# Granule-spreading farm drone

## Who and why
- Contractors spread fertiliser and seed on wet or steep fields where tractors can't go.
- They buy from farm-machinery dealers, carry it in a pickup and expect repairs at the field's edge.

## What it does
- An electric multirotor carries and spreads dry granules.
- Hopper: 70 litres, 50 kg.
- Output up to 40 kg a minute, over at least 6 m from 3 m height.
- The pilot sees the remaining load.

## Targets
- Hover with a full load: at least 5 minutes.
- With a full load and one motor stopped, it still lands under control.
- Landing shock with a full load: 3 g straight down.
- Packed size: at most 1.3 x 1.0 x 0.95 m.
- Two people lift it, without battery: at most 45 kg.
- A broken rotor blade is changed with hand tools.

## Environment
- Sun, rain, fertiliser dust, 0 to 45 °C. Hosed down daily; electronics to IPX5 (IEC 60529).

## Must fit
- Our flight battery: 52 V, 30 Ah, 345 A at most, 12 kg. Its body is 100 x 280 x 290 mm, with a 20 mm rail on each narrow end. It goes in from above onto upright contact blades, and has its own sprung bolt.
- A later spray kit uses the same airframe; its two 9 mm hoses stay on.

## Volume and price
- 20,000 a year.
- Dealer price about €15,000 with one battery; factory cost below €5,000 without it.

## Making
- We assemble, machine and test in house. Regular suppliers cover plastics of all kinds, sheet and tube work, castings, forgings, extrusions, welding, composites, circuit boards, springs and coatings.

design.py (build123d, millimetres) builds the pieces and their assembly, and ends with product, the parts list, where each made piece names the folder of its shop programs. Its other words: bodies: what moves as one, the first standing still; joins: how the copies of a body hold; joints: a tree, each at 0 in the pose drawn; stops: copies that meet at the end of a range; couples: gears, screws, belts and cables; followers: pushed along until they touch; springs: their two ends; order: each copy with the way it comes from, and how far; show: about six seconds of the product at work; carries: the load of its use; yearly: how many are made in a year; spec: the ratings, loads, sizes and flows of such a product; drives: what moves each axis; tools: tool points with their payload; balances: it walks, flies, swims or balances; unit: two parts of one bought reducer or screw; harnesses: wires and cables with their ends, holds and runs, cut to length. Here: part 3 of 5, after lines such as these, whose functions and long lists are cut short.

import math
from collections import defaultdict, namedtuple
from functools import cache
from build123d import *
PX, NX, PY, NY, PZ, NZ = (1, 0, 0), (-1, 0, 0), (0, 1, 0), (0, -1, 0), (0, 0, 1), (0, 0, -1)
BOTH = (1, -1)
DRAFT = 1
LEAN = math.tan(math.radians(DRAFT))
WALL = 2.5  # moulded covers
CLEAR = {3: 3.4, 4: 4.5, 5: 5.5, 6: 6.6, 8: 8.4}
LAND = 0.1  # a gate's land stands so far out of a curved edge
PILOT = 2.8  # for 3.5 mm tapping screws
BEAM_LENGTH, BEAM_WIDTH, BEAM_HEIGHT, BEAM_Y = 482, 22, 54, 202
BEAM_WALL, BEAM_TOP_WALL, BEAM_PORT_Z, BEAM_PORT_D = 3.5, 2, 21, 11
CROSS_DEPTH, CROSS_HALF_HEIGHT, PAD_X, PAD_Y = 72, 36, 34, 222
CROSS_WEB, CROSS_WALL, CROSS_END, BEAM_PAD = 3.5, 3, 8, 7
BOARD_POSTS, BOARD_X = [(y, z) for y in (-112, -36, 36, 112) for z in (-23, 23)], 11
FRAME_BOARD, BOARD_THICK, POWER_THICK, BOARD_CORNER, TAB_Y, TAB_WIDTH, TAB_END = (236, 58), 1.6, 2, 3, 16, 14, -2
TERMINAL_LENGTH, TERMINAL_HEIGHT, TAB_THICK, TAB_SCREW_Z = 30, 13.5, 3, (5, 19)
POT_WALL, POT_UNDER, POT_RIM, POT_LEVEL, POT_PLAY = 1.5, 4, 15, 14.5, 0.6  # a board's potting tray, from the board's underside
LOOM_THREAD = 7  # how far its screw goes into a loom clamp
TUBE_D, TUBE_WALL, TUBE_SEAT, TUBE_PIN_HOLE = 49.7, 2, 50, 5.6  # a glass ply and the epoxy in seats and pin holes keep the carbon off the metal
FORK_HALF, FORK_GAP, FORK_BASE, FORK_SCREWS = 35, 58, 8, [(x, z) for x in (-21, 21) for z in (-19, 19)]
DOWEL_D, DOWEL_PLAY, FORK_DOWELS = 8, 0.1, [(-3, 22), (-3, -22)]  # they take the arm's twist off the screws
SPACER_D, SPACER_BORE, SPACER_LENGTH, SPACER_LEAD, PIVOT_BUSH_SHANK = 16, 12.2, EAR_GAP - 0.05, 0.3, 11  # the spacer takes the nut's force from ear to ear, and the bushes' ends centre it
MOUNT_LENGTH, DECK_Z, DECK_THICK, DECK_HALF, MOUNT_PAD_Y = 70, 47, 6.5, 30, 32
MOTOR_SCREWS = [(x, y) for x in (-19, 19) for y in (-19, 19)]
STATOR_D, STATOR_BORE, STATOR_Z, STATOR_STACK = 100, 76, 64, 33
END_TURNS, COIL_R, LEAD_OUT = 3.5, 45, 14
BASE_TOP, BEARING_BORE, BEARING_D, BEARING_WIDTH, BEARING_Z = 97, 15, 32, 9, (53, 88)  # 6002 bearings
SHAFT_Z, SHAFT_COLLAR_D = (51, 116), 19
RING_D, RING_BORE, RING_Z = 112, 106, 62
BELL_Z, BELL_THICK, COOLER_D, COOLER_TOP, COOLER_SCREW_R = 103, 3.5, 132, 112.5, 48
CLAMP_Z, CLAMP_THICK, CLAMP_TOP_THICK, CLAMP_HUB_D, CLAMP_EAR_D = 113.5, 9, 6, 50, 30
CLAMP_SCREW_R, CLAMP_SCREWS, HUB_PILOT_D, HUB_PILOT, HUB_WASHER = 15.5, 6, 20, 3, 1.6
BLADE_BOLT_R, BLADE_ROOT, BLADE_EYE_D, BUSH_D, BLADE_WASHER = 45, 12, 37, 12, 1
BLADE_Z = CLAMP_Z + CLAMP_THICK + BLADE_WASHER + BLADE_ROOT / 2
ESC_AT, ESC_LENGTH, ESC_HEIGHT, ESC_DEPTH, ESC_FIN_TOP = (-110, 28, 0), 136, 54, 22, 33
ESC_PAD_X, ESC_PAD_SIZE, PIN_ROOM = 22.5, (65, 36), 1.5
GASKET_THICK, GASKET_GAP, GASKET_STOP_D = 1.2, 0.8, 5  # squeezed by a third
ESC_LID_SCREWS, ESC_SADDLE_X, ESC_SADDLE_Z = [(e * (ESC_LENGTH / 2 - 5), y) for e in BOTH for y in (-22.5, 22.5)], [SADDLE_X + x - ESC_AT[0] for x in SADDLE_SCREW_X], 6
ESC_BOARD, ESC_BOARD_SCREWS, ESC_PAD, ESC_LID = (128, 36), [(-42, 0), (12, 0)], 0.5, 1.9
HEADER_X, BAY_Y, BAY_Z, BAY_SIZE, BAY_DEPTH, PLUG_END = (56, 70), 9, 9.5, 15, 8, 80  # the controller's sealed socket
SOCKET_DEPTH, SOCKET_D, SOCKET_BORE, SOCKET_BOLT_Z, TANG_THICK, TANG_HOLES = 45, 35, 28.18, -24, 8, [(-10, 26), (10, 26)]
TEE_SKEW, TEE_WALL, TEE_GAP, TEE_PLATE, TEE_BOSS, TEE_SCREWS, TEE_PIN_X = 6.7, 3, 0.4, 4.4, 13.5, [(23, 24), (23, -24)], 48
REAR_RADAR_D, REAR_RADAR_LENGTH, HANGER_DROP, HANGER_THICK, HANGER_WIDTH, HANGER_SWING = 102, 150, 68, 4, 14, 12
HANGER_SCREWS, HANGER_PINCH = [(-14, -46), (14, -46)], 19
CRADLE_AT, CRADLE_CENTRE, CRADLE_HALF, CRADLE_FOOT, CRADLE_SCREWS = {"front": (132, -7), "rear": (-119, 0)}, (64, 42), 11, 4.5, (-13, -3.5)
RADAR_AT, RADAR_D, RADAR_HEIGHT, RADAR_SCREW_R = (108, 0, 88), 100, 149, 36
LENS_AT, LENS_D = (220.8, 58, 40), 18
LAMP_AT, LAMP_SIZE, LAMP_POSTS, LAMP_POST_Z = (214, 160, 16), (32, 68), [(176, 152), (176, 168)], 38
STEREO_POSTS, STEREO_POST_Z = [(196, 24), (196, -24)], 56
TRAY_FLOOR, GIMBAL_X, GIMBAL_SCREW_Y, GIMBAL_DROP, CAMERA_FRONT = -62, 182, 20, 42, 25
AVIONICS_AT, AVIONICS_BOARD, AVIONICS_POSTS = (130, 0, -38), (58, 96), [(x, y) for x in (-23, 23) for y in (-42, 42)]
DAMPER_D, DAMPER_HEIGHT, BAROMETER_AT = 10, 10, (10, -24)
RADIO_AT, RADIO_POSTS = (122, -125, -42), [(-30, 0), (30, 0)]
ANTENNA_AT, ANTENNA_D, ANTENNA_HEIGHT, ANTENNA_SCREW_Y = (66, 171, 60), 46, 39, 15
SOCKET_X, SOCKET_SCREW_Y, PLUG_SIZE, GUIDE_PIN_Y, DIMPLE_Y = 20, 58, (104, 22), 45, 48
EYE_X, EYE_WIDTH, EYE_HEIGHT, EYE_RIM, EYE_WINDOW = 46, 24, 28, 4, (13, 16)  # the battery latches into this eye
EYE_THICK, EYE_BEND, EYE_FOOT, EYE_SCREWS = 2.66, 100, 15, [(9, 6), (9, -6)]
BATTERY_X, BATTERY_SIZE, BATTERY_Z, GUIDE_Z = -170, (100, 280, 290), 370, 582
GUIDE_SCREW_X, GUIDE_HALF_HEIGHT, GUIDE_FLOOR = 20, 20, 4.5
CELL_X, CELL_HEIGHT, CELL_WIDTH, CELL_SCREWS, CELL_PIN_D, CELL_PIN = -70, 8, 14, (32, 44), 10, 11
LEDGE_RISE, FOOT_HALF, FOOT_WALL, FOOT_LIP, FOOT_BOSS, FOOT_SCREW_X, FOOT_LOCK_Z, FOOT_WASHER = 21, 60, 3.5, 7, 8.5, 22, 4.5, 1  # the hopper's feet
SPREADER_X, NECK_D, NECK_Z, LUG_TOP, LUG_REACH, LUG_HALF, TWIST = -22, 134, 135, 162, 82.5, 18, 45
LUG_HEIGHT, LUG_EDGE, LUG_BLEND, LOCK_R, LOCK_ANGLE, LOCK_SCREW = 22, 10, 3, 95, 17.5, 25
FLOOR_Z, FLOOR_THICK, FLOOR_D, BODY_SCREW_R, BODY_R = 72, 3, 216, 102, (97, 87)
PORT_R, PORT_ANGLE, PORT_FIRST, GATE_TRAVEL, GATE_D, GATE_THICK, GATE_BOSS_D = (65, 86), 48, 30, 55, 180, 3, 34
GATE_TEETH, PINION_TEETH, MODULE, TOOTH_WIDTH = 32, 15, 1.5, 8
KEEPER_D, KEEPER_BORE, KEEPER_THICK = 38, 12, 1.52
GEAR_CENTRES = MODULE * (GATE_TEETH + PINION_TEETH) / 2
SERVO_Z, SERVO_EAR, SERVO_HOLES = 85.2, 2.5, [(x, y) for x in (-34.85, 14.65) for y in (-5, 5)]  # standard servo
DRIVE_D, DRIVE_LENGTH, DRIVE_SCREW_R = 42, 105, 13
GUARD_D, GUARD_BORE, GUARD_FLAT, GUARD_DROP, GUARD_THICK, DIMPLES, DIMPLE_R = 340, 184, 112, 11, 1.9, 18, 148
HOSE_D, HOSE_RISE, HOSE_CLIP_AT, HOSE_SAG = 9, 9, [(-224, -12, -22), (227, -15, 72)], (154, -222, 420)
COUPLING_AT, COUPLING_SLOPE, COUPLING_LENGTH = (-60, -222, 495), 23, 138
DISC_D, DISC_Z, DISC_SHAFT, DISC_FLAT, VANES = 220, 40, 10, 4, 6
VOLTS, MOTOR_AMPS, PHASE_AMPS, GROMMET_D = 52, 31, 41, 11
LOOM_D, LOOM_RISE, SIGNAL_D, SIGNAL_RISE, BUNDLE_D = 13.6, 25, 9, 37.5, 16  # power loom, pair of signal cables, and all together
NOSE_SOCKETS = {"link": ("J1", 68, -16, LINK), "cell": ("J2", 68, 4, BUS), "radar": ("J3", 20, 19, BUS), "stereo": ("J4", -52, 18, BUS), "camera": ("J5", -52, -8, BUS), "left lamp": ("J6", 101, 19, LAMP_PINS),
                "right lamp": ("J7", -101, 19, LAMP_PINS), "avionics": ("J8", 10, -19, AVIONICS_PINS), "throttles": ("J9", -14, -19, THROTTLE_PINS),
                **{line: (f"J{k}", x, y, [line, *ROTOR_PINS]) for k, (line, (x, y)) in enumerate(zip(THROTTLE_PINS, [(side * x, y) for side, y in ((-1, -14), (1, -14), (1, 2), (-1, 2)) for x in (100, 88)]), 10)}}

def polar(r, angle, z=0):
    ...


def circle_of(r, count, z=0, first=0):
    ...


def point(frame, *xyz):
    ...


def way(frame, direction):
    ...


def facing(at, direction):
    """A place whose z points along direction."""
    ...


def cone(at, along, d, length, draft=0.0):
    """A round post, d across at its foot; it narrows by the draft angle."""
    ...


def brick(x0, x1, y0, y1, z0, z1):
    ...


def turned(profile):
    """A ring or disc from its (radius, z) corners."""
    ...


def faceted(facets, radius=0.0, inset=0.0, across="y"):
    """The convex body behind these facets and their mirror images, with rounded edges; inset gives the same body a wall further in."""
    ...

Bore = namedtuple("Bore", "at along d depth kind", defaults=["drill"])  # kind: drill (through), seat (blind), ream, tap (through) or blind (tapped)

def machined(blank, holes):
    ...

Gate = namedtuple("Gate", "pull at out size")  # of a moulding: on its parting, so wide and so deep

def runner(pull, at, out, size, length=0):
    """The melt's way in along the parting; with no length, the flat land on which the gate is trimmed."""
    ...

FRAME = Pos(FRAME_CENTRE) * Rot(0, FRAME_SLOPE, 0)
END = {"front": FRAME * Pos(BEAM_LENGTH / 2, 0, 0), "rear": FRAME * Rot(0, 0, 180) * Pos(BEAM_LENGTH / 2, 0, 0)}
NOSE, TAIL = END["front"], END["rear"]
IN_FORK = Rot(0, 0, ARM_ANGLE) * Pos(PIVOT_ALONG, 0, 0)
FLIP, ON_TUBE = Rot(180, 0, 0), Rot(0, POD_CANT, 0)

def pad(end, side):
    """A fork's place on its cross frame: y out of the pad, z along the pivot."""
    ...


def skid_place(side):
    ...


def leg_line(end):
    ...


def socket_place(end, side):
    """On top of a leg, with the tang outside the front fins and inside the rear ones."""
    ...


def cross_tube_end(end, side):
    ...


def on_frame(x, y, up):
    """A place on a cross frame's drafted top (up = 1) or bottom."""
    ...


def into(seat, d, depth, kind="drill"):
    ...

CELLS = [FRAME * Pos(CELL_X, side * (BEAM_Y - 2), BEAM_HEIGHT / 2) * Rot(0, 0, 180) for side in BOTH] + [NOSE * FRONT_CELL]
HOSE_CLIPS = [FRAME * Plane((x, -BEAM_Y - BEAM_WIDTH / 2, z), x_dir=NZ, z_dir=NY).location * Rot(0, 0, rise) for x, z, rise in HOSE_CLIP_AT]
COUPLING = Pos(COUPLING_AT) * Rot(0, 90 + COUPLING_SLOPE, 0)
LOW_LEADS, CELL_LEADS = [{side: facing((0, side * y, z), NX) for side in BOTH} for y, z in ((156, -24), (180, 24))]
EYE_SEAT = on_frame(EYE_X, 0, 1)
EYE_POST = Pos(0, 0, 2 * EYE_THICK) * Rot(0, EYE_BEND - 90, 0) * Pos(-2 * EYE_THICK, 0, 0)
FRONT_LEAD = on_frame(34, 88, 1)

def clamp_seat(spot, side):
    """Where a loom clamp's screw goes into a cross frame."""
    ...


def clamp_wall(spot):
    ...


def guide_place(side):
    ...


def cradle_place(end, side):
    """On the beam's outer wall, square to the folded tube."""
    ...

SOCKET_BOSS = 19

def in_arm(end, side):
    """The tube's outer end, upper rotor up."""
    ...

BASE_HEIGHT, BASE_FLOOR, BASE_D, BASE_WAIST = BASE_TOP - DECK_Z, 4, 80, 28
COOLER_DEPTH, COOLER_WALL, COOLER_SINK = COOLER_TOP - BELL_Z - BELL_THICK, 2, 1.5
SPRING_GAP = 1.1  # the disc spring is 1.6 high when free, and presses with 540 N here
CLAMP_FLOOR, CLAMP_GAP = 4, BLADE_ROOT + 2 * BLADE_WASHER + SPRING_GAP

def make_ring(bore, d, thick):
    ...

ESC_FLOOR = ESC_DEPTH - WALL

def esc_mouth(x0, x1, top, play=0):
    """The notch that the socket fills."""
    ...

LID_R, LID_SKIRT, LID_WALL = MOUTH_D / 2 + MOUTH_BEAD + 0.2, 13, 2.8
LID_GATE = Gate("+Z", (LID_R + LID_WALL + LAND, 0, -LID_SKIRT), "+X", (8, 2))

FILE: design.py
def make_hopper_lid():
    r = LID_R
    with BuildPart() as lid:
        with BuildSketch(Plane.XZ):  # dished, with a skirt that snaps over the mouth's bead
            Polygon((0, -9), (r - 14, -9), (r - 10, 0), (r - 0.15, 0), (r, -7.2), (r - 0.9, -9.2), (r + 0.4, -LID_SKIRT), (r + LID_WALL, -LID_SKIRT), (r + 2.4, 1), (r + 1, WALL),
                    (r - 11.6, WALL), (r - 15.6, WALL - 9), (0, WALL - 9), align=None)
        revolve(axis=Axis.Z)
        with BuildSketch(Plane.XY.offset(WALL - 9.5)):  # ribs round the dish
            with PolarLocations(r - 19, 36):
                Rectangle(12, 1.8)
        extrude(amount=6, taper=2)
        add(runner(*LID_GATE))
    return lid.part


def sector(r0, r1, first, last):
    middle = (first + last) / 2
    with BuildSketch() as face:
        with BuildLine():
            inner = ThreePointArc(polar(r0, first), polar(r0, middle), polar(r0, last))
            outer = ThreePointArc(polar(r1, first), polar(r1, middle), polar(r1, last))
            Line(inner @ 0, outer @ 0)
            Line(inner @ 1, outer @ 1)
        make_face()
    return face.sketch


def ports(first):
    return [sector(*PORT_R, a - PORT_ANGLE / 2, a + PORT_ANGLE / 2) for a in (first, first + 120, first + 240)]


def gear(teeth, first):
    """Involute teeth, 20 degrees, with backlash for moulded wheels; one tooth stands at the angle first."""
    pitch = MODULE * teeth / 2
    base, root, tip = pitch * math.cos(math.radians(20)), pitch - 1.25 * MODULE, pitch + MODULE
    involute = lambda r: math.tan(a := math.acos(min(base / r, 1))) - a
    half = lambda r: math.degrees((math.pi * MODULE / 2 - 0.15) / (2 * pitch) + involute(pitch) - involute(r))
    low = max(base, root)
    with BuildSketch() as wheel:
        with BuildLine():
            for a in (first + k * 360 / teeth for k in range(teeth)):
                for flank in BOTH:
                    ThreePointArc(*[polar(r, a + flank * half(r)) for r in (low, pitch, tip)])
                    if low > root:
                        Line(polar(root, a + flank * half(low)), polar(low, a + flank * half(low)))
                Line(polar(tip, a - half(tip)), polar(tip, a + half(tip)))
                Line(polar(root, a + half(low)), polar(root, a + 360 / teeth - half(low)))
        make_face()
    return wheel.sketch


FLOOR_TOP = FLOOR_Z + FLOOR_THICK
BODY_HEIGHT = LUG_TOP + 3 - FLOOR_TOP
FLOOR_GATE = Gate("+Z", (0, -FLOOR_D / 2 - LAND, 0), "-Y", (7, 2))
SERVO = Pos(-GEAR_CENTRES, 0, SERVO_Z) * Rot(0, 0, -90) * FLIP
LOCK = Rot(0, 0, LOCK_ANGLE) * Pos(LOCK_R, 0, LUG_TOP - LUG_HEIGHT / 2 - FLOOR_TOP)  # the knob's tip stands behind a bayonet lug; it runs in a heat-set insert
LOCK_INSERT = 5
LOCK_HOLES = [into(LOCK * facing((0.1, 0, 0), PX), 5, LOCK_INSERT + 0.4)]


def tunnel(inset, reach):
    """The hollow spoke through which the spreader's lead leaves."""
    return faceted([((9, 0, 0), (1, 0, 0.04)), ((0, 0, 23), (1, 0, 1)), ((0, 40, 0), NY), ((0, reach, 0), (0, 1, 0.04)), ((0, 0, -9), NZ)], 3, inset, "x")


def body_form(inset):
    rib = LOCK * faceted([((-inset * LOCK_INSERT / 3, 0, 0), (1, 0, LEAN)), ((0, 6.7 - inset, 0), (0, 1, LEAN)), ((0, 0, 7.3 - inset), PZ), ((0, 0, -LOCK.position.Z), NZ), ((-25, 0, 0), NX)])
    return turned([(0, 0), (BODY_R[0] - inset, 0), (BODY_R[1] - inset + 0.3, BODY_HEIGHT - 3 - inset / 2), (BODY_R[1] - 2 - inset / 2, BODY_HEIGHT - inset), (0, BODY_HEIGHT - inset)]).fuse(rib)


@cache
def body_moulding():
    with BuildPart() as body:
        add(body_form(0))
        add([cone(p, PZ, 8, 14, DRAFT) for p in circle_of(BODY_SCREW_R, 6)])
        with BuildSketch():  # ribs that tie the screw bosses to the wall
            with PolarLocations(BODY_SCREW_R - 5, 6):
                Rectangle(6, 3)
        extrude(amount=13, taper=DRAFT)
        add([cone((0, 0, 0), PZ, FLOOR_D, 3, 3), runner(*FLOOR_GATE)])
        add(body_form(3), mode=Mode.SUBTRACT)
        add(Pos(0, 0, BODY_HEIGHT) * turned([(74, 0), (76, 0), (75.8, 4), (74.2, 4)]))  # lip under the hopper's bottom
        with BuildSketch(Plane.XY.offset(BODY_HEIGHT - 3)):  # bayonet: the neck and the two gaps for its lugs
            Circle(NECK_D / 2 + 0.6)
            RectangleRounded(2 * LUG_REACH + 1.5, 2 * (LUG_HALF + LUG_BLEND), LUG_EDGE + 2, rotation=TWIST)
        extrude(amount=7, taper=-0.6, mode=Mode.SUBTRACT)
        add(cone((0, 0, BODY_HEIGHT - 3), PZ, NECK_D + 2 * LUG_BLEND, 2.5, 45), mode=Mode.SUBTRACT)
        with BuildSketch(Plane.XY.offset(BODY_HEIGHT - 2)):  # stops for the lugs
            with Locations(*[(e * (LUG_REACH - 6), -e * (LUG_HALF + 1.6)) for e in BOTH]):
                Rectangle(14, 3)
        extrude(amount=-13, taper=DRAFT)
        add([cone(p, PZ, PILOT, 11.5) for p in circle_of(BODY_SCREW_R, 6)] + [tunnel(-0.2, 130)], mode=Mode.SUBTRACT)
    return body.part


def make_spreader_body():
    return machined(body_moulding(), LOCK_HOLES)


GATE_BOSS_DROP = GATE_THICK + 0.4


def make_spreader_floor():
    with BuildPart() as floor:
        with BuildSketch():
            Circle(FLOOR_D / 2)
            add(ports(PORT_FIRST), mode=Mode.SUBTRACT)
            with PolarLocations(BODY_SCREW_R, 6):
                Circle(2, mode=Mode.SUBTRACT)
            with Locations((-GEAR_CENTRES, 4)):  # for the servo's collar and its gear cover
                SlotCenterToCenter(8, 15, rotation=90, mode=Mode.SUBTRACT)
        extrude(amount=FLOOR_THICK)
        add(runner(*FLOOR_GATE))
        add(turned([(GATE_BOSS_D / 2 - 2, 0), (GATE_BOSS_D / 2, 0), (GATE_BOSS_D / 2 - 0.04, -GATE_BOSS_DROP), (GATE_BOSS_D / 2 - 1.9, -GATE_BOSS_DROP)]))  # the gate's journal
        add([cone(p, NZ, 7, GATE_BOSS_DROP, DRAFT) for p in circle_of(DRIVE_SCREW_R, 4, 0, 45)])
        for x, y in SERVO_HOLES:
            top = point(Pos(0, 0, -FLOOR_Z) * SERVO, x, y, SERVO_EAR)
            add(cone(top, NZ, 7, top.Z - 1, -DRAFT))
            add(cone(top, NZ, PILOT, 8.5), mode=Mode.SUBTRACT)
        with PolarLocations(DRIVE_SCREW_R, 4, 45):
            Hole(CLEAR[3] / 2)
        Hole(8.1)
    return floor.part


SHUTTER_GATE = Gate("+Z", (0, -GATE_D / 2 - LAND, 0), "-Y", (6, 2))


def make_hopper_gate():
    with BuildPart() as gate:
        with BuildSketch():
            Circle(GATE_D / 2)
            add(ports(PORT_FIRST - GATE_TRAVEL), mode=Mode.SUBTRACT)
            add(sector(20, GEAR_CENTRES + 14, 156 - GATE_TRAVEL, 204), mode=Mode.SUBTRACT)  # the pinion's way
            add(gear(GATE_TEETH, 180 / GATE_TEETH))
            Circle(GATE_BOSS_D / 2 + 0.15, mode=Mode.SUBTRACT)
        extrude(amount=GATE_THICK)
        with BuildSketch():  # the teeth run on down, round the keeper
            add(gear(GATE_TEETH, 180 / GATE_TEETH))
            Circle(KEEPER_D / 2 + 0.4, mode=Mode.SUBTRACT)
        extrude(amount=GATE_THICK - TOOTH_WIDTH)
        add(runner(*SHUTTER_GATE))
    return gate.part


def servo_spline():
    """The standard servo's 25 teeth on 5.9 mm."""
    with BuildSketch() as spline:
        Polygon(*[tuple(polar((2.95, 2.65)[k % 2], k * 360 / 50))[:2] for k in range(50)], align=None)
    return spline.sketch


def make_gate_pinion():
    low = GATE_THICK - TOOTH_WIDTH
    with BuildPart() as pinion:
        extrude(Pos(0, 0, low) * gear(PINION_TEETH, 0), TOOTH_WIDTH)
        add(cone((0, 0, GATE_THICK), PZ, 11, 1.5, 3))
        add(cone((0, 0, low), PZ, 14, -1 - low, 3), mode=Mode.SUBTRACT)
        extrude(Pos(0, 0, 1) * servo_spline(), TOOTH_WIDTH, mode=Mode.SUBTRACT)
        Hole(CLEAR[3] / 2)
    return pinion.part


def make_gate_keeper():
    with BuildPart() as keeper:
        add(make_ring(KEEPER_BORE, KEEPER_D, KEEPER_THICK))
        with PolarLocations(DRIVE_SCREW_R, 4, 45):
            Hole(CLEAR[3] / 2)
    return keeper.part


DOME_R = 63
DOME_GATE = Gate("+Z", (DOME_R, 0, 0), "+X", (5, 1.8))


def dome_form(inset):
    top = DRIVE_LENGTH + WALL - inset
    return turned([(0, -5), (DOME_R - inset, -5), (DOME_R - 1.5 - inset, 42 - inset / 2), (27 - inset, 65 - inset / 2), (25.5 - inset, top - 1), (24.5 - inset, top), (0, top)]).fuse(tunnel(inset, 130 + 2 * inset))


def make_drive_dome():
    with BuildPart() as dome:
        add(dome_form(0))
        add(dome_form(WALL), mode=Mode.SUBTRACT)
        add(cone((0, 0, 0), PZ, FLOOR_D, 2 * DRIVE_LENGTH, 3), mode=Mode.INTERSECT)
        add(runner(*DOME_GATE))
        with PolarLocations(DRIVE_SCREW_R + 3, 2):
            Hole(CLEAR[3] / 2)
        Hole(6.3)
    return dome.part


def guard_form(rise):
    """All that lies under the guard's lower face (rise 0) or its upper face."""
    fall, ball = GUARD_DROP / (GUARD_D / 2 - GUARD_FLAT), 36
    with BuildPart() as form:
        with BuildSketch(Plane.XZ) as outline:
            Polygon((0, -50), (GUARD_D / 2 + 20, -50), (GUARD_D / 2 + 20, rise - GUARD_DROP - 20 * fall), (GUARD_FLAT, rise), (0, rise), align=None)
            fillet(outline.vertices().filter_by(lambda v: abs(v.X - GUARD_FLAT) < 1), 12 + rise)
        revolve(axis=Axis.Z)
        add([Pos(p) * Solid.make_sphere(ball + rise, angle1=40) for p in circle_of(DIMPLE_R - 6, DIMPLES, 3 - ball - (DIMPLE_R - GUARD_FLAT) * fall, 10)])
    return form.part


def make_guard_ring():
    with BuildPart() as guard:
        add(guard_form(GUARD_THICK))
        add(guard_form(0), mode=Mode.SUBTRACT)
        add(Pos(0, 0, -30) * make_ring(GUARD_BORE, GUARD_D, 60), mode=Mode.INTERSECT)
        with PolarLocations(BODY_SCREW_R, 6):
            Hole(2)
    return guard.part


DISC_GATE = Gate("+Z", (0, DISC_D / 2 + LAND, 0), "+Y", (7, 2))


def make_spreading_disc():
    with BuildPart() as disc:
        add([cone((0, 0, 0), PZ, DISC_D, 3, 3), runner(*DISC_GATE)])
        add(cone((0, 0, 0), PZ, 18, 19, DRAFT))
        with BuildSketch(Plane.XY.offset(3)):
            with PolarLocations(66, VANES):
                Rectangle(82, 2.4, rotation=10)
        extrude(amount=17, taper=DRAFT)
        with BuildSketch():  # the drive's shaft with its flat
            Circle(DISC_SHAFT / 2 + 0.05)
            with Locations((DISC_FLAT + 5.05, 0)):
                Rectangle(10, 10, mode=Mode.SUBTRACT)
        extrude(amount=20, mode=Mode.SUBTRACT)
    return disc.part


STIRRER_D, STIRRER_BEND, STIRRER_CORNERS, STIRRER_Z = 5, 10, [(-42, 0), (42, 0), (58, 45)], FLOOR_TOP + DRIVE_LENGTH + 14


def make_stirrer():
    with BuildPart() as stirrer:
        with BuildLine() as path:
            FilletPolyline(*STIRRER_CORNERS, radius=STIRRER_BEND)
        with BuildSketch(Plane.YZ.offset(STIRRER_CORNERS[0][0])):
            Circle(STIRRER_D / 2)
        sweep(path=path.line)
    return stirrer.part

# ---------------------------------------------------------------- standard parts and bought units

HEADS = {"ISO4762": {3: (5.5, 3, 2.5), 4: (7, 4, 3), 5: (8.5, 5, 4), 6: (10, 6, 5)}, "ISO7380": {3: (5.7, 1.65, 2), 4: (7.6, 2.2, 2.5), 5: (9.5, 2.75, 3), 6: (10.5, 3.3, 4), 8: (14, 4.4, 5)}, "TAPPING": {3.5: (6.6, 2.9, 2)}}
HEXAGONS = {4: (7, 2.8, 5), 5: (8, 3.5, 6.2), 6: (10, 4, 7.4), 10: (16, 6.4, 11.4)}  # across flats, bolt head, lock nut


def make_screw(standard, d, length):
    with BuildPart() as screw:
        if standard in HEADS:
            wide, high, key = HEADS[standard][d]
            with BuildSketch(Plane.XZ):
                with BuildLine():
                    if standard == "ISO4762":
                        Polyline((0, 0), (wide / 2, 0), (wide / 2, 0.9 * high), (wide / 2 - 0.1 * high, high), (0, high), close=True)
                    else:
                        Polyline((0.62 * key, high), (0, high), (0, 0), (wide / 2, 0), (wide / 2, 0.2 * high))
                        RadiusArc((0.62 * key, high), (wide / 2, 0.2 * high), wide / 2)
                make_face()
            revolve(axis=Axis.Z)
            with BuildSketch(Plane.XY.offset(high)):
                RegularPolygon(key / 2, 6, major_radius=False)
            extrude(amount=-0.55 * high, mode=Mode.SUBTRACT)
        elif standard != "ISO4026":
            with BuildSketch():
                RegularPolygon(HEXAGONS[d][0] / 2, 6, major_radius=False)
            extrude(amount=HEXAGONS[d][1])
        tip = 0.4 * d if standard == "TAPPING" else 0.1 * d
        add(turned([(0, 0), (d / 2, 0), (d / 2, 1.6 * tip - length), (d / 2 - tip, -length), (0, -length)]))
    return screw.part


def make_nut(d):
    flats, _, high = HEXAGONS[d]
    with BuildPart() as nut:
        with BuildSketch():
            RegularPolygon(flats / 2, 6, major_radius=False)
        extrude(amount=0.72 * high)
        add(cone((0, 0, 0), PZ, flats - 0.6, high))
        Hole(d / 2)
    return nut.part


def make_lock_knob():
    with BuildPart() as knob:
        add(turned([(0, -LOCK_SCREW), (1.6, -LOCK_SCREW), (2, 0.6 - LOCK_SCREW), (2, 0), (4, 0), (4, 6), (8, 6), (8, 9.5), (0, 9.5)]))
        with PolarLocations(8.2, 24):  # knurl
            Hole(0.6)
    return knob.part


def make_round(*profile):
    with BuildPart() as part:
        add(turned(profile))
    return part.part


def make_pin(d, length):
    return make_round((0, 0), (0.4 * d, 0), (d / 2, 0.1 * d), (d / 2, length - 0.1 * d), (0.4 * d, length), (0, length))


def make_insert(d, length):
    return make_round((d / 2, -length), ((d + 1) / 2, -length), ((d + 1) / 2, 0), (d / 2, 0))


def make_pivot_spacer():
    bore, r, half = SPACER_BORE / 2, SPACER_D / 2, SPACER_LENGTH / 2
    return make_round((bore, -half), (r - SPACER_LEAD, -half), (r, SPACER_LEAD - half), (r, half - SPACER_LEAD), (r - SPACER_LEAD, half), (bore, half))


def make_blade_spring():
    return make_round((12.5, 0), (12.5, 0.7), (6.1, SPRING_GAP), (6.1, SPRING_GAP - 0.7))


def make_controller_socket():
    (back, front), board = HEADER_X, ESC_FLOOR - ESC_PAD - BOARD_THICK
    with BuildPart() as header:
        add(esc_mouth(back, front, ESC_FLOOR, 0.1))
        add(brick(back, ESC_BOARD[0] / 2 + 0.1, -20, 20, board, ESC_FLOOR), mode=Mode.SUBTRACT)
        for side in BOTH:
            extrude(Plane.YZ.offset(front) * bay_outline(side, 0.1), -BAY_DEPTH, mode=Mode.SUBTRACT)
    return header.part


def bay_outline(side, play=0):
    """The supply's bay (side 1) is nearly square and the motor's nearly round, so that the plugs can't be swapped."""
    with BuildSketch() as outline:
        with Locations((side * BAY_Y, BAY_Z)):
            RectangleRounded(BAY_SIZE + play, BAY_SIZE + play - (side > 0), 4 - 2 * side)
    return outline.sketch


def controller_plug(side):
    with BuildPart() as plug:
        extrude(Plane.YZ.offset(PLUG_END) * bay_outline(side), HEADER_X[1] - BAY_DEPTH - PLUG_END)
    return plug.part


def make_stator():
    with BuildPart() as stator:
        add(make_ring(STATOR_BORE + 0.04, STATOR_D, STATOR_STACK))
        with BuildSketch(Plane.XY.offset(-END_TURNS)):  # the coils of its 36 teeth
            with PolarLocations(COIL_R, 36):
                Rectangle(8.6, 6.2)
        extrude(amount=STATOR_STACK + 2 * END_TURNS)
        with BuildSketch():  # phase-wire guard
            with Locations((0, COIL_R)):
                SlotOverall(20, 7)
        extrude(amount=-LEAD_OUT)
    return stator.part


def make_magnet_ring():
    low = STATOR_Z - RING_Z
    return make_round((RING_BORE / 2, 0), (RING_D / 2, 0), (RING_D / 2, BELL_Z - RING_Z), (RING_BORE / 2, BELL_Z - RING_Z), (RING_BORE / 2, low + STATOR_STACK), (STATOR_D / 2 + 0.5, low + STATOR_STACK),
                      (STATOR_D / 2 + 0.5, low), (RING_BORE / 2, low))


PLUG_SEAT = on_frame(SOCKET_X, 0, 1)
PLUG_TOP, PLUG_FLANGE, CONTACTS, CONTACT_PITCH, CONTACT_THICK = 648, 5, 7, 5.8, 1.2
PLUG_FACE = (TAIL * PLUG_SEAT).inverse() * Pos(point(TAIL * PLUG_SEAT, 0, 0, 0).X, 0, PLUG_TOP)


BOLT_SEAT = Pos(point(TAIL * EYE_SEAT * EYE_POST, 0, 0, EYE_HEIGHT - EYE_RIM))  # under the eye's bar
BOLT_REACH, BOLT_TRAVEL = 3.5, 4.5


def battery_bolt(play=0, travel=0):
    """The sprung bolt in the battery's head, with the thumb slide that draws it back; with play and travel, its room."""
    with BuildPart() as bolt:
        with BuildSketch(Plane.XZ):
            Polygon((-BOLT_REACH, -0.2), (-BOLT_REACH, -1.2), (0.5, -8 - play), (6.5 + travel, -8 - play), (6.5 + travel, 2.6 - play), (26, 2.6 - play), (26, -play), (30 + travel, -play),
                    (30 + travel, 4.1 + play), (14 + travel, 4.1 + play), (14 + travel, 9), (2, 9), (2, -0.2), align=None)
        extrude(amount=EYE_WINDOW[1] / 2 - 1.5 + play, both=True)
    return bolt.part


def make_battery():
    deep, wide, high = BATTERY_SIZE
    rest = GUIDE_Z + GUIDE_HALF_HEIGHT + (BEAM_Y - BEAM_WIDTH / 2 - wide / 2 - 0.5) * LEAN - BATTERY_Z
    head, plug = PLUG_TOP + 1.5 - BATTERY_Z, point(TAIL * PLUG_SEAT, 0, 0, 0).X - BATTERY_X
    with BuildPart() as battery:
        with BuildSketch():
            RectangleRounded(deep, wide, 10)
        extrude(amount=high)
        chamfer(battery.edges().group_by(Axis.Z)[0] + battery.edges().group_by(Axis.Z)[-1], 4)
        with BuildSketch(Plane.XY.offset(20)):  # cooling fins
            with GridLocations(9, wide, 8, 2):
                Rectangle(4, 6)
        extrude(amount=150, mode=Mode.SUBTRACT)
        add([brick(-10, 10, -wide / 2 - 7, wide / 2 + 7, 178, rest), brick(-26, 26, -wide / 2 - 9, wide / 2 + 9, rest, rest + 30)])  # rails and their stops
        with BuildSketch(Plane.XY.offset(head)):  # head with the socket
            with Locations((plug / 2 + 12, 0)):
                RectangleRounded(60 - plug, 132, 12)
        extrude(amount=22, taper=8)
        with BuildSketch(Plane.XY.offset(head)):  # its contacts grip the plug's blades
            with Locations((plug, 0)):
                with GridLocations(0, CONTACT_PITCH, 1, 2 * CONTACTS):
                    Rectangle(14, CONTACT_THICK)
                with GridLocations(0, 2 * GUIDE_PIN_Y, 1, 2):
                    Circle(2.6)
        extrude(amount=19, mode=Mode.SUBTRACT)
        add(Pos(-BATTERY_X, 0, -BATTERY_Z) * BOLT_SEAT * battery_bolt(0.1, BOLT_TRAVEL), mode=Mode.SUBTRACT)
        with BuildSketch(Plane.YZ):  # handle
            with Locations((0, high)):
                RectangleRounded(210, 40, 12)
                RectangleRounded(186, 26, 6, mode=Mode.SUBTRACT)
        extrude(amount=11, both=True)
    return battery.part


def make_plug_contact(side):
    face, wide = BOARD_X + POWER_THICK + TERMINAL_HEIGHT, CONTACTS * CONTACT_PITCH
    with BuildPart() as contact:
        with BuildSketch(PLUG_FACE * Pos(0, -side * wide / 2, 0)):  # blades
            with GridLocations(0, CONTACT_PITCH, 1, CONTACTS):
                Rectangle(10, CONTACT_THICK)
        extrude(amount=16)
        add(PLUG_FACE * brick(-9, 5, -side * 2, -side * (wide - 2), -8, 0))
        tab = PLUG_SEAT.inverse() * Pos(face, side * TAB_Y, 0)
        add(tab * brick(0, TAB_THICK, -TAB_WIDTH / 2, TAB_WIDTH / 2, TAB_END, CROSS_HALF_HEIGHT + 12))
        add([tab * cone((0, 0, z), PX, CLEAR[5], TAB_THICK) for z in TAB_SCREW_Z], mode=Mode.SUBTRACT)
    return contact.part


def make_battery_plug():
    with BuildPart() as plug:
        with BuildSketch(PLUG_FACE):
            SlotOverall(*PLUG_SIZE, rotation=90)
        extrude(amount=-24)
        split(bisect_by=Plane.XY)
        with BuildSketch():
            SlotOverall(2 * SOCKET_SCREW_Y + 12, 25.4, rotation=90)
            with GridLocations(0, 2 * SOCKET_SCREW_Y, 1, 2):
                Circle(CLEAR[3] / 2, mode=Mode.SUBTRACT)
        extrude(amount=PLUG_FLANGE)
        add([PLUG_FACE * Pos(0, side * GUIDE_PIN_Y, 0) * turned([(0, 0), (2.5, 0), (2.5, 16), (0.6, 20), (0, 20)]) for side in BOTH])  # guide pins
        add([make_plug_contact(side) for side in BOTH], mode=Mode.SUBTRACT)
    return plug.part


TERMINAL_TAPS = [Bore((0, z, TERMINAL_HEIGHT), NZ, 5, 10, "tap") for z in TAB_SCREW_Z]
CELL_TAPS = [Bore((0, -CELL_PIN_D / 2, CELL_HEIGHT + FOOT_LOCK_Z), PY, 4, CELL_PIN_D, "tap")]
DAMPER_TAPS = [Bore((0, 0, DAMPER_HEIGHT), NZ, 3, 5, "tap")]
CLAMP_TAPS = [Bore((0, 0, 0), PZ, 4, 10, "tap")]


def make_battery_terminal():
    return machined(brick(-TAB_WIDTH / 2, TAB_WIDTH / 2, TAB_END, TAB_END + TERMINAL_LENGTH, 0, TERMINAL_HEIGHT), TERMINAL_TAPS)


def make_damper():
    r = DAMPER_D / 2
    return machined(turned([(0, -5), (1.5, -5), (1.5, 0), (r, 0), (r, 1), (r - 1.5, DAMPER_HEIGHT / 2), (r, DAMPER_HEIGHT - 1), (r, DAMPER_HEIGHT), (0, DAMPER_HEIGHT)]), DAMPER_TAPS)


def make_load_cell():
    with BuildPart() as cell:
        with BuildSketch(Plane.XZ):
            Polygon((-CELL_WIDTH / 2, 2), (26, 2), (26, 0), (50, 0), (50, 6), (26, 6), (26, 7), (CELL_WIDTH / 2, 7), (CELL_WIDTH / 2, CELL_HEIGHT), (-CELL_WIDTH / 2, CELL_HEIGHT), align=None)
        extrude(amount=CELL_WIDTH / 2, both=True)
        with Locations(*[(x, 0) for x in CELL_SCREWS]):
            Hole(CLEAR[3] / 2)
        add(Pos(0, 0, CELL_HEIGHT) * turned([(0, 0), (CELL_PIN_D / 2, 0), (CELL_PIN_D / 2, CELL_PIN - 3), (CELL_PIN_D / 2 - 2.5, CELL_PIN), (0, CELL_PIN)]))
    return machined(cell.part, CELL_TAPS)


RADAR_TAPS = [Bore(p, PZ, 4, 9, "tap") for p in circle_of(RADAR_SCREW_R, 4, 0, 45)]
REAR_RADAR_TAPS = [Bore((x, y + HANGER_DROP, e * REAR_RADAR_LENGTH / 2), (0, 0, -e), 4, 9, "tap") for x, y in HANGER_SCREWS for e in BOTH]
ANTENNA_TAPS = [Bore(p, PZ, 3, 7, "tap") for p in circle_of(ANTENNA_SCREW_Y, 2)]
GIMBAL_TAPS = [Bore(p, NZ, 3, 7, "tap") for p in circle_of(GIMBAL_SCREW_Y, 2, 0, 90)]
DRIVE_TAPS = [Bore(p, PZ, 3, 8, "tap") for p in circle_of(DRIVE_SCREW_R, 4, 0, 45)] + [Bore(p, NZ, 3, 7, "tap") for p in circle_of(DRIVE_SCREW_R + 3, 2, DRIVE_LENGTH)]
STIRRER_TAPS = [Bore((0, 0, STIRRER_Z - FLOOR_TOP + 9), NZ, 5, 7, "tap")]
SERVO_TAPS = [Bore((0, 0, 15.4), NZ, 3, 4.8, "tap")]
CLIP_Z = DISC_Z - 3.1


def make_top_radar():
    r = RADAR_D / 2
    with BuildPart() as radar:
        add(turned([(0, 0), (r + 1, 0), (r, 32), (r - 1, 32), (r - 1, 33), (r, 33), (r - 1, RADAR_HEIGHT), (0, RADAR_HEIGHT)]))
        fillet(radar.edges().group_by(Axis.Z)[-1], 6)
        with BuildSketch(Plane.XZ.offset(r - 1.5)):  # panel sunk in the foot
            with Locations((0, 18)):
                RectangleRounded(12, 20, 2)
        extrude(amount=3, mode=Mode.SUBTRACT)
    return machined(radar.part, RADAR_TAPS)


def make_rear_radar():
    r, half = REAR_RADAR_D / 2, REAR_RADAR_LENGTH / 2
    return machined(turned([(0, -half), (r - 3, -half), (r - 1, 2 - half), (r, half - 14), (r - 1, half - 14), (r - 1, half - 12), (r + 1, half - 12), (r + 1, half), (12, half), (11, half + 16), (0, half + 16)]), REAR_RADAR_TAPS)


def make_antenna():
    with BuildPart() as antenna:
        add(cone((0, 0, 0), PZ, ANTENNA_D, ANTENNA_HEIGHT, 2))
        fillet(antenna.edges().group_by(Axis.Z)[-1], 5)
    return machined(antenna.part, ANTENNA_TAPS)


def make_lamp():
    (x, y, z), (wide, high) = LAMP_AT, LAMP_SIZE
    with BuildPart() as lamp:
        with BuildSketch(Plane.YZ.offset(3)):
            RectangleRounded(wide, high, 3)
        extrude(amount=-20)
        add(brick(LAMP_POSTS[0][0] - x - 5, -16, -13, 13, LAMP_POST_Z - z - 4, LAMP_POST_Z - z))
        for up in BOTH:  # reflectors
            add(cone((3, 0, up * 16), NX, 25, 7, 35), mode=Mode.SUBTRACT)
            add(cone((-4, 0, up * 16), PX, 8, 4, 20))
        with Locations(*[(a - x, b - y) for a, b in LAMP_POSTS]):
            Hole(1.9)
    return lamp.part


def make_stereo_camera():
    x, y, z = LENS_AT
    with BuildPart() as camera:
        add([brick(-19, -8, -y - 8, y + 8, -8, 7), brick(-19, -14, -28, 28, 0, STEREO_POST_Z - z), brick(-30, -14, -28, 28, STEREO_POST_Z - z - 4, STEREO_POST_Z - z)])
        add([cone((-8, side * y, 0), PX, 13, 4.5) for side in BOTH])
        with Locations(*[(a - x, b) for a, b in STEREO_POSTS]):
            Hole(1.9)
    return camera.part


def make_camera_yoke():
    with BuildPart() as yoke:
        with BuildSketch(Plane.XZ):
            with Locations((0, -GIMBAL_DROP)):
                Circle(14)
            Polygon((-16, 0), (-14, -GIMBAL_DROP), (14, -GIMBAL_DROP), (16, 0), align=None)
        extrude(amount=33, both=True)
        add([brick(-20, 20, -21.3, 21.3, -9, -70), cone((0, -27, -GIMBAL_DROP), PY, 8.1, 54)], mode=Mode.SUBTRACT)
    return machined(yoke.part, GIMBAL_TAPS)


def make_camera_head():
    with BuildPart() as head:
        Box(36, 42, 34)
        fillet(head.edges().filter_by(Axis.Y), 8)
        add([cone((0, -26.8, 0), PY, 8, 53.6), cone((CAMERA_FRONT, 0, 0), NX, LENS_D + 4, 8, -5)])
        add(cone((CAMERA_FRONT, 0, 0), NX, LENS_D, 4), mode=Mode.SUBTRACT)
    return head.part


def make_radio():
    with BuildPart() as radio:
        with BuildSketch():
            SlotOverall(70, 12)
            with Locations(*RADIO_POSTS):
                Circle(1.9, mode=Mode.SUBTRACT)
        extrude(amount=4)
        with BuildSketch():
            RectangleRounded(50, 38, 4)
        extrude(amount=14)
    return radio.part


def make_drive_case():
    return machined(turned([(5.05, -2), (8, -2), (8, 0), (DRIVE_D / 2, 0), (DRIVE_D / 2, DRIVE_LENGTH), (6.05, DRIVE_LENGTH), (6.05, 62), (8, 62), (8, 49.9), (5.05, 49.9)]), DRIVE_TAPS)


def make_disc_shaft():
    tip = DISC_Z - 9 - FLOOR_TOP
    with BuildPart() as shaft:
        add(turned([(0, tip), (DISC_SHAFT / 2 - 0.6, tip), (DISC_SHAFT / 2, tip + 0.6), (DISC_SHAFT / 2, 50), (7.9, 50), (7.9, 55.9), (0, 55.9)]))
        add([brick(DISC_FLAT, 9, -9, 9, tip, DISC_Z + 19 - FLOOR_TOP), cone((0, -9, CLIP_Z - FLOOR_TOP), PY, 2.2, 18)], mode=Mode.SUBTRACT)
    return shaft.part


def make_stirrer_shaft():
    top = STIRRER_TAPS[0].at[2]
    with BuildPart() as shaft:
        add(turned([(0, 56), (7.9, 56), (7.9, 61.9), (6, 61.9), (6, top), (0, top)]))
        add(cone((-9, 0, STIRRER_Z - FLOOR_TOP), PX, STIRRER_D + 0.05, 18), mode=Mode.SUBTRACT)
    return machined(shaft.part, STIRRER_TAPS)


def make_servo_case():
    with BuildPart() as case:
        add([brick(-30.3, 10.1, -10, 10, -26.7, 10), brick(-37.4, 17.2, -10, 10, 0, SERVO_EAR), cone((0, 0, 10), PZ, 13, 1.6), cone((-8, 0, 10), PZ, 10, 1.6)])
        add([cone((0, 0, 11.6), NZ, 6, 2), *[cone((x, y, 0), PZ, 4.4, SERVO_EAR) for x, y in SERVO_HOLES]], mode=Mode.SUBTRACT)
    return case.part


def make_servo_output():
    with BuildPart() as output:
        add(cone((0, 0, 9.6), PZ, 5.9, 2))
        extrude(Pos(0, 0, 11.6) * servo_spline(), 3.8)
    return machined(output.part, SERVO_TAPS)


def make_r_clip():
    wire, length = 2, 41
    grip, loop, bend, y = (DISC_SHAFT + wire) / 2 + 0.05, 2.4 * wire, 2 * wire, 3.2 * wire
    x = math.sqrt((grip + bend) ** 2 - y ** 2)
    back = -x - math.sqrt((bend + loop) ** 2 - (y - loop) ** 2)
    f, g, tip = loop / (loop + bend), grip / (grip + bend), length + back - loop - wire / 2
    with BuildPart() as clip:
        with BuildLine() as path:
            Line((tip, 0), (back, 0))
            a = TangentArc((back, 0), (back + f * (-x - back), loop + f * (y - loop)), tangent=(-1, 0))
            b = TangentArc(a @ 1, (-g * x, g * y), tangent=a % 1)
            c = TangentArc(b @ 1, (g * x, g * y), tangent=b % 1)
            TangentArc(c @ 1, (x + 0.77 * bend, y - 0.64 * bend), tangent=c % 1)
        with BuildSketch(Plane((tip, 0, 0), z_dir=NX)):
            Circle(wire / 2)
        sweep(path=path.line)
    return clip.part


def make_loom_grommet():
    r = TUBE_D / 2 - TUBE_WALL + 0.4
    return make_round((BUNDLE_D / 2, -6), (r - 0.6, -6), (r, -5), (r, 0), (r + 1.1, 0), (r + 1.1, 1.5), (BUNDLE_D / 2, 1.5))


def make_root_grommet():
    """In the tube's inner end; the cables slide in its rounded mouth as the arm folds."""
    r = TUBE_D / 2 - TUBE_WALL + 0.3
    return make_round((19, -4.4), (20.3, -4.4), (20.6, 0), (r, 0), (r, 5), (r - 0.6, 6), (19, 6), (17, 3), (17, -2.4))


def make_lead_grommet():
    r, grip = GROMMET_D / 2, CROSS_WEB
    return make_round((3.75, -grip - 1.5), (r, -grip - 1.5), (r + 0.8, -grip), (r, -grip), (r, 0), (r + 1.5, 0), (r + 1.5, 1.5), (3.75, 1.5))


def make_loom_clamp():
    with BuildPart() as clamp:
        with BuildSketch(Plane.XZ):
            Rectangle(10, LOOM_RISE, align=(Align.CENTER, Align.MIN))
            Rectangle(16, 2.5, align=(Align.CENTER, Align.MIN))
            for wall, mode in ((2, Mode.ADD), (0, Mode.SUBTRACT)):
                for rise, bore in ((LOOM_RISE, LOOM_D), (SIGNAL_RISE, SIGNAL_D)):
                    with Locations((0, rise)):
                        Circle(bore / 2 + wall, mode=mode)
        extrude(amount=5, both=True)
    return machined(clamp.part, CLAMP_TAPS)


def make_hose_clip():
    with BuildPart() as clip:
        with BuildSketch(Plane.XZ):
            with Locations((0, HOSE_RISE)):
                Circle(HOSE_D / 2 + 1.5)
            Rectangle(20, 2, align=(Align.CENTER, Align.MIN))
            Rectangle(4, HOSE_RISE, align=(Align.CENTER, Align.MIN))
            with Locations((0, HOSE_RISE)):
                Circle(HOSE_D / 2, mode=Mode.SUBTRACT)
        extrude(amount=5, both=True)
    return clip.part


def spray_hose(clip, toward, mouth, sag=()):
    """From its clip, where it runs along y toward the coupling, into that coupling's mouth."""
    ends = [point(clip, 0, toward * y, HOSE_RISE) for y in (-12, 6)] + [point(COUPLING, 0, 0, mouth + toward * z) for z in (0, 15)]
    with BuildPart() as hose:
        with BuildLine() as path:
            first, last = Line(*ends[:2]), Line(*ends[2:])
            Spline(ends[1], *sag, ends[2], tangents=[first % 1, last % 0])
        with BuildSketch(Plane(ends[0], z_dir=first % 0)):
            Circle(HOSE_D / 2)
            Circle(HOSE_D / 2 - 1.5, mode=Mode.SUBTRACT)
        sweep(path=path.line)
    return hose.part


def make_rear_spray_hose():
    return spray_hose(HOSE_CLIPS[0], 1, 0)


def make_front_spray_hose():
    return spray_hose(HOSE_CLIPS[1], -1, COUPLING_LENGTH, [HOSE_SAG])


def make_hose_coupling():
    with BuildPart() as coupling:
        add(cone((0, 0, 0), PZ, HOSE_D + 4, COUPLING_LENGTH))
        with BuildSketch(*[Plane.XY.offset(z) for z in (0, 20, 68, COUPLING_LENGTH - 14)]):  # union nuts
            RegularPolygon(12.5, 6)
        extrude(amount=14)
        Hole(HOSE_D / 2)
    return coupling.part


# ---------------------------------------------------------------- every copy's place, in the order of assembly

PLACES, BODIES, SCREWS, NUTS = defaultdict(list), defaultdict(list, frame=[]), {}, {}
JOINS, JOINTS, STOPS, DRIVES, SPRINGS, FOLLOWERS = [], [], [], [], [], []


class Bench:
    """A sub-assembly: its copies are put in one after another, each from its own way in the bench's frame."""

    def __init__(self, frame=Location(), body="frame", steps=None):
        self.frame, self.body, self.steps = frame, body, [] if steps is None else steps

    def on(self, frame=Location(), body=None):
        return Bench(self.frame * frame, body or self.body, self.steps)

    def aside(self, frame=Location(), body=None):
        return Bench(self.frame * frame, body or self.body)

    def copy(self, piece, where=Location(), body=None):
        PLACES[piece].append(self.frame * where)
        BODIES[body or self.body].append(name := f"{piece}-{len(PLACES[piece])}")
        return name

    def step(self, copies, source=PZ, travel=60, **more):
        self.steps.append({"put": copies, "from": way(self.frame, source), "travel": travel, **more} if self.steps else {"put": copies})
        return copies

    def put(self, piece, where=Location(), source=None, travel=60, body=None):
        return self.step([self.copy(piece, where, body)], source or way(where, PZ), travel)[0]

    def take(self, name, other, source=PZ, travel=80, **more):
        self.steps.append({"group": name, "steps": other.steps})
        self.step(["@" + name], source, travel, **more)

    def lead_in(self, name, other, *moves):
        """Take a group by several moves, which are given from its place outward."""
        self.steps += [{"group": name, "steps": other.steps}, {"put": ["@" + name], "path": [way(self.frame, move) for move in moves]}]

    def screws(self, standard, d, length, seats, pit=2):
        kind = {"ISO4762": "Cap screw M", "ISO7380": "Button screw M", "TAPPING": "Tapping screw ", "ISO4026": "Set screw M", "ISO4017": "Latch rod M"}[standard]
        SCREWS[piece := f"{kind}{d}x{length}"] = (standard, d, length)
        return self.step([self.copy(piece, seat) for seat in seats], way(seats[0], PZ), length + pit)

    def several(self, piece, seats, travel=20):
        return self.step([self.copy(piece, seat) for seat in seats], way(seats[0], PZ), travel)

    def reach_in(self, over, rise):
        """The last step's copies come down through an opening and across to their place."""
        step = self.steps[-1]
        first = step.pop("from") * step.pop("travel")
        start = sum((PLACES[name.rsplit("-", 1)[0]][int(name.rsplit("-", 1)[1]) - 1].position for name in step["put"]), Vector()) / len(step["put"]) + first
        step["path"] = [first, Vector(over) - start, Vector(0, 0, rise)]

    def nuts(self, d, seats):
        NUTS[piece := f"Lock nut M{d}"] = d
        return self.step([self.copy(piece, seat) for seat in seats], way(seats[0], PZ), 2 * d + 2)


def spots(points, z, direction=PZ):
    return [facing((tuple(p)[0], tuple(p)[1], z), direction) for p in points]


def hinge(name, on, moves, frame, **more):
    JOINTS.append({"name": name, "type": "hinge", "on": on, "moves": moves, "at": frame.position, "axis": way(frame, PZ), **more})


def slide(name, on, frame, travel, stops, **more):
    JOINTS.append({"name": name, "type": "slide", "on": on, "moves": name, "at": frame.position, "axis": way(frame, PX), "range": list(travel), **more})
    STOPS.extend({"joint": name, "at": at, "between": pair} for at, pair in zip(travel, stops))


def fit_module(place, name, tray, thick, screw):
    """A board is tested, potted in its tray on the bench, and then screwed in through the wells."""
    module = place.aside()
    tray, board = module.put(tray), module.put(f"{name} board")
    if name == "Power":
        JOINS.extend([terminal, board, "solder"] for terminal in module.several("Battery terminal", [Pos(side * TAB_Y, 0, thick) for side in BOTH]))
    resin, = module.step([module.copy(f"{name} potting")], in_place="poured")
    JOINS.append([resin, tray, "glue"])
    if name == "Avionics":
        JOINS.append([module.put("Barometer vent", Pos(*BAROMETER_AT, POT_LEVEL)), resin, "glue"])
    place.take(f"{name.lower()} module", module)
    place.screws("ISO7380", 3, screw, spots(AVIONICS_POSTS if name == "Avionics" else BOARD_POSTS, thick), POT_LEVEL)


ARMS = {"front right": ("front", -1), "front left": ("front", 1), "rear left": ("rear", -1), "rear right": ("rear", 1)}
UPPER_HAND = {"front right": 1, "front left": -1, "rear left": 1, "rear right": -1}  # 1 turns anticlockwise seen from above
ROTOR_POSE = {"front right": ((7, 177), (1, 177)), "front left": ((345, 165), (297, 117)), "rear left": ((40, 190), (118, 300)), "rear right": ((42, 224), (51, 209))}
BLADE_FOLD, LEVER_OPEN, CATCH_OPEN = 116, -65, -27.5
BLADE_STOW = {"front": (70, 90), "rear": (20, 50)}  # each gathered pair's angle from its tube while the arms swing
ARM = {name: END[end] * pad(end, side) * IN_FORK for name, (end, side) in ARMS.items()}
POD = {name: ARM[name] * in_arm(*ARMS[name]) * ON_TUBE.inverse() for name in ARMS}
LEVELS = {"upper": Location(), "lower": FLIP}
ESC = Pos(ESC_AT) * Rot(-90, 0, 0)
ON_WEB = Plane((BOARD_X, 0, 0), x_dir=PY, z_dir=PX).location
line = Bench()
# Every screw that goes into metal has a locking and sealing patch; every nut has a nylon ring.

# Centre frame
line.put("Rear frame", TAIL)
for piece, side in (("Left beam", 1), ("Right beam", -1)):
    line.on(FRAME).put(piece, Pos(0, side * BEAM_Y, 0), PX)
line.on(NOSE).put("Front frame", source=PX)
for end in END:
    line.on(END[end]).screws("ISO4762", 6, 20, [facing((BEAM_PAD, side * BEAM_Y, up * BEAM_PORT_Z), PX) for side in BOTH for up in BOTH])
for end, side in ARMS.values():
    fork = line.on(END[end] * pad(end, side))
    JOINS += [[dowel, f"{end.title()} frame-1", "press"] for dowel in fork.several("Fork dowel", [facing((x, -CROSS_END, z), PY) for x, z in FORK_DOWELS])]
    fork.put("Hinge fork", source=PY)  # metal on metal, with jointing compound
    fork.screws("ISO4762", 6, 16, [facing((x, FORK_BASE, z), PY) for x, z in FORK_SCREWS])
    JOINS.append([fork.put("Window grommet", source=PY, travel=25), f"{end.title()} frame-1", "snap"])
LOOM_CLAMPS = {}
for end, side in ARMS.values():
    for spot in ("beam", end):
        place = clamp_seat(spot, side) * FLIP * Pos(0, 0, clamp_wall(spot))
        LOOM_CLAMPS[end, spot, side] = (line.on(END[end]).put("Loom clamp", place, PX, 70), END[end] * place)
        line.on(END[end]).screws("ISO7380", 4, clamp_wall(spot) + LOOM_THREAD, [clamp_seat(spot, side)])

# Landing gear
for side in BOTH:
    skid = line.aside()
    skid.put("Skid", skid_place(side))
    for end in END:
        socket = skid.on(socket_place(end, side))
        socket.put("Leg socket")
        socket.screws("ISO4762", 5, 45, [facing((0, SOCKET_BOSS, SOCKET_BOLT_Z), PY)])
        socket.nuts(5, [facing((0, -SOCKET_BOSS, SOCKET_BOLT_Z), NY)])
    line.take(f"skid {side}", skid, way(skid_place(side), NY))
    for end in END:
        line.on(socket_place(end, side)).screws("ISO4762", 6, 16, [facing((x, TANG_THICK, z), PY) for x, z in TANG_HOLES])

REAR_TUBE = (cross_tube_end("rear", 1) + cross_tube_end("rear", -1)) / 2
HANGERS = Pos(REAR_TUBE) * Rot(0, -HANGER_SWING, 0) * Rot(90, 0, 0)
for end in END:
    ups = {side: way(skid_place(side), leg_line(end)[1]) for side in BOTH}
    across = Vector(PY).cross(ups[1]).normalized()
    tees = {side: Plane(cross_tube_end(end, side), x_dir=(ups[side] * -side).cross(across), z_dir=across).location for side in BOTH}
    for side in BOTH:
        line.put("Tee clamp " + "AB"[side < 0], tees[side] * FLIP)
    tube = line.aside()
    tube_copy = tube.put(f"{end.title()} cross tube", Plane((cross_tube_end(end, 1) + cross_tube_end(end, -1)) / 2, x_dir=Vector(PY).cross(across), z_dir=across).location)
    if end == "rear":
        hangers = [tube.on(HANGERS * Rot(0, turn, 0) * Pos(0, 0, REAR_RADAR_LENGTH / 2)) for turn in (0, 180)]
        for hanger in hangers:
            JOINS.append([hanger.put("Radar hanger", travel=130), tube_copy, "clamp"])
            if hanger is hangers[0]:
                tube.on(HANGERS).put("Rear radar", Pos(0, -HANGER_DROP, 0), NY)
            hanger.screws("ISO4762", 4, 12, spots(HANGER_SCREWS, HANGER_THICK))
            hanger.screws("ISO4762", 4, 16, [facing((4.95, HANGER_PINCH, HANGER_WIDTH / 2), PX)])
            hanger.nuts(4, [facing((-4.95, HANGER_PINCH, HANGER_WIDTH / 2), NX)])
        line.take("rear cross tube", tube, across, 40)
    else:
        line.step([tube_copy], across, 40)
    for side in BOTH:
        tee, pin = line.on(tees[side]), [polar(TEE_PIN_X, -side * TEE_SKEW)]
        tee.put("Tee clamp " + "BA"[side < 0])
        for places, high, length in ((TEE_SCREWS, TEE_PLATE, 16), (pin, TEE_BOSS, 35)):
            tee.screws("ISO4762", 4, length, spots(places, high))
            tee.nuts(4, spots(places, -high, NZ))

# Load cells, cradles, battery guides and the two frame boards
for cell in CELLS:
    line.put("Load cell", cell)
    line.on(cell).screws("ISO7380", 3, 10, [Pos(x, 0, 6) for x in CELL_SCREWS])
for end, side in ARMS.values():
    cradle = line.on(cradle_place(end, side if end == "front" else -side))
    cradle.put("Arm cradle", source=PX)
    cradle.screws("ISO7380", 3, 8, [facing((CRADLE_FOOT, y, 0), PX) for y in CRADLE_SCREWS])
for side in BOTH:
    line.put("Battery guide", guide_place(side))
    line.on(guide_place(side)).screws("ISO7380", 3, 8, [Pos(e * GUIDE_SCREW_X, 0, GUIDE_FLOOR) for e in BOTH], 60)
fit_module(line.on(TAIL * ON_WEB), "Power", "Board tray", POWER_THICK, 12)
fit_module(line.on(NOSE * ON_WEB), "Breakout", "Board tray", BOARD_THICK, 12)
line.on(TAIL).step([line.on(TAIL).copy(piece, PLUG_SEAT) for piece in ("Battery plug", "Plus contact", "Minus contact")])
line.on(TAIL * PLUG_SEAT).screws("ISO7380", 3, 8, spots(circle_of(SOCKET_SCREW_Y, 2, 0, 90), PLUG_FLANGE))
line.on(TAIL * ON_WEB).screws("ISO7380", 5, 10, [Pos(side * TAB_Y, z, POWER_THICK + TERMINAL_HEIGHT + TAB_THICK) for side in BOTH for z in TAB_SCREW_Z])  # then sealed with peelable silicone
line.on(TAIL).put("Battery eye", EYE_SEAT)
line.on(TAIL * EYE_SEAT).screws("ISO7380", 3, 6, spots(EYE_SCREWS, EYE_THICK))
for frame, end, seats in (("Rear frame-1", TAIL, [*LOW_LEADS.values(), *CELL_LEADS.values()]), ("Front frame-1", NOSE, [FRONT_LEAD])):
    JOINS += [[line.on(end).put("Lead grommet", seat, travel=12), frame, "snap"] for seat in seats]

def build_motor(deck, rotor, turn):
    """One outrunner. It is built, balanced and run on the bench, and screwed to its deck through the bell's windows."""
    phase = Rot(0, 0, min((turn - k * 360 / CLAMP_SCREWS for k in range(3)), key=lambda a: abs((a + 45) % 90 - 45)))
    motor = deck.aside()
    base = motor.put("Motor base", Pos(0, 0, DECK_Z))
    inner = []
    for z, source in zip(BEARING_Z, (NZ, PZ)):
        rings = motor.step([motor.copy("Bearing outer ring", Pos(0, 0, z)), motor.copy("Bearing inner ring", Pos(0, 0, z), rotor)], source, 20)
        JOINS.append([rings[0], base, "press"])
        inner.append(rings[1])
        if source == NZ:
            motor.put("Bearing spacer", Pos(0, 0, z + BEARING_WIDTH), body=rotor)
    shaft = motor.put("Motor shaft", Pos(0, 0, SHAFT_Z[0]), NZ, 80, rotor)  # a sleeve backs the upper inner ring
    stator = motor.put("Stator", Pos(0, 0, STATOR_Z))
    can = motor.aside(phase, rotor)
    bell, magnets = can.put("Motor bell", Pos(0, 0, BELL_Z)), can.put("Magnet ring", Pos(0, 0, RING_Z), NZ)
    motor.take(rotor + " bell", can)  # the shaft's collar stands on the anvil, so no force goes through the balls
    motor.put("Hub washer", Pos(0, 0, CLAMP_Z + HUB_PILOT), body=rotor)
    motor.on(body=rotor).screws("ISO4762", 6, 14, [Pos(0, 0, CLAMP_Z + HUB_PILOT + HUB_WASHER)])
    deck.take(rotor + " motor", motor)
    deck.screws("ISO4762", 5, 12, spots(MOTOR_SCREWS, DECK_Z + BASE_FLOOR), 70)
    fan, top = deck.on(phase, rotor), deck.on(Rot(0, 0, turn), rotor)
    fan.put("Cooling cover", Pos(0, 0, COOLER_TOP))
    fan.screws("ISO7380", 3, 8, spots(circle_of(COOLER_SCREW_R, 4, 0, 45), COOLER_TOP - COOLER_SINK))
    top.put("Clamp base", Pos(0, 0, CLAMP_Z))
    top.screws("ISO4762", 4, 12, spots(circle_of(CLAMP_SCREW_R, CLAMP_SCREWS), CLAMP_Z + CLAMP_FLOOR))
    JOINS.extend([*[[ring, shaft, "press"] for ring in inner], [stator, base, "glue"], [magnets, bell, "glue"], [bell, shaft, "press"]])
    hinge(rotor, deck.body, rotor, deck.frame)
    DRIVES.append({"joint": rotor, "by": [stator, magnets], "rated": 10, "peak": 15, "speed": 11400})  # its controller caps it at 1,900 rpm


def build_controller(place, name):
    esc, board = place.aside(), place.aside()
    case = esc.put("Controller case")
    esc.put("Thermal pad", Pos(ESC_PAD_X, 0, ESC_FLOOR - ESC_PAD), NZ)
    JOINS.append([board.put("Controller board", Pos(0, 0, ESC_FLOOR - ESC_PAD) * FLIP), header := board.put("Controller socket", source=NZ), "solder"])
    esc.take(name + " board", board, NZ)
    JOINS.append([header, case, "glue"])  # bedded in silicone
    esc.screws("ISO7380", 3, 8, spots(ESC_BOARD_SCREWS, ESC_FLOOR - ESC_PAD - BOARD_THICK, NZ), 20)
    esc.put("Controller gasket", Pos(0, 0, -GASKET_GAP), NZ)
    esc.put("Controller lid", Pos(0, 0, -GASKET_GAP) * FLIP)
    esc.screws("ISO7380", 3, 6, spots(ESC_LID_SCREWS, -GASKET_GAP - ESC_LID, NZ))
    JOINS.append([esc.put("Arm light lens", Plane((11 * LEAN - ESC_LENGTH / 2, 0, 11), x_dir=(LEAN, 0, 1), z_dir=(-1, 0, LEAN)).location), case, "glue"])
    place.take(name, esc)
    place.step([place.copy("Supply plug"), place.copy("Motor plug")], PX, BAY_DEPTH + 2)


def fit_blades(deck, rotor, hand, folds, flipped):
    """Two blades on their bushes, each between two washers that a disc spring presses together."""
    seat, bolts = CLAMP_Z + CLAMP_THICK, [Rot(0, 0, turn) * Pos(BLADE_BOLT_R, 0, 0) for turn in (0, 180)]
    for bolt, fold, letter in zip(bolts, folds, "ab"):
        name = f"{rotor} blade {letter}"
        deck.put("Blade bush", bolt * Pos(0, 0, seat))
        washer = deck.put("Blade washer", bolt * Pos(0, 0, seat))
        wing = deck.put("Blade CCW" if hand > 0 else "Blade CW", bolt * Pos(0, 0, BLADE_Z) * Rot(0, 0, fold) * flipped, PZ, 20, name)
        deck.put("Blade washer", bolt * Pos(0, 0, seat + BLADE_WASHER + BLADE_ROOT))
        deck.put("Blade spring", bolt * Pos(0, 0, seat + CLAMP_GAP - SPRING_GAP))
        hinge(name, rotor, name, deck.frame * bolt * Pos(0, 0, BLADE_Z), range=[-BLADE_FOLD - fold, BLADE_FOLD - fold], holds_by=[washer, wing])
    deck.put("Clamp top", Pos(0, 0, seat + CLAMP_GAP))
    deck.screws("ISO7380", 8, 30, [bolt * Pos(0, 0, seat + CLAMP_GAP + CLAMP_TOP_THICK) for bolt in bolts])


def rotor_pose(name, level):
    """The hub's angle and each blade's fold, about the motor's own axis."""
    first, second = (a if level == "upper" else -a for a in ROTOR_POSE[name][level == "lower"])
    fold = ((first - second) % 360 - 180) / 2
    return first - fold, (fold, -fold)
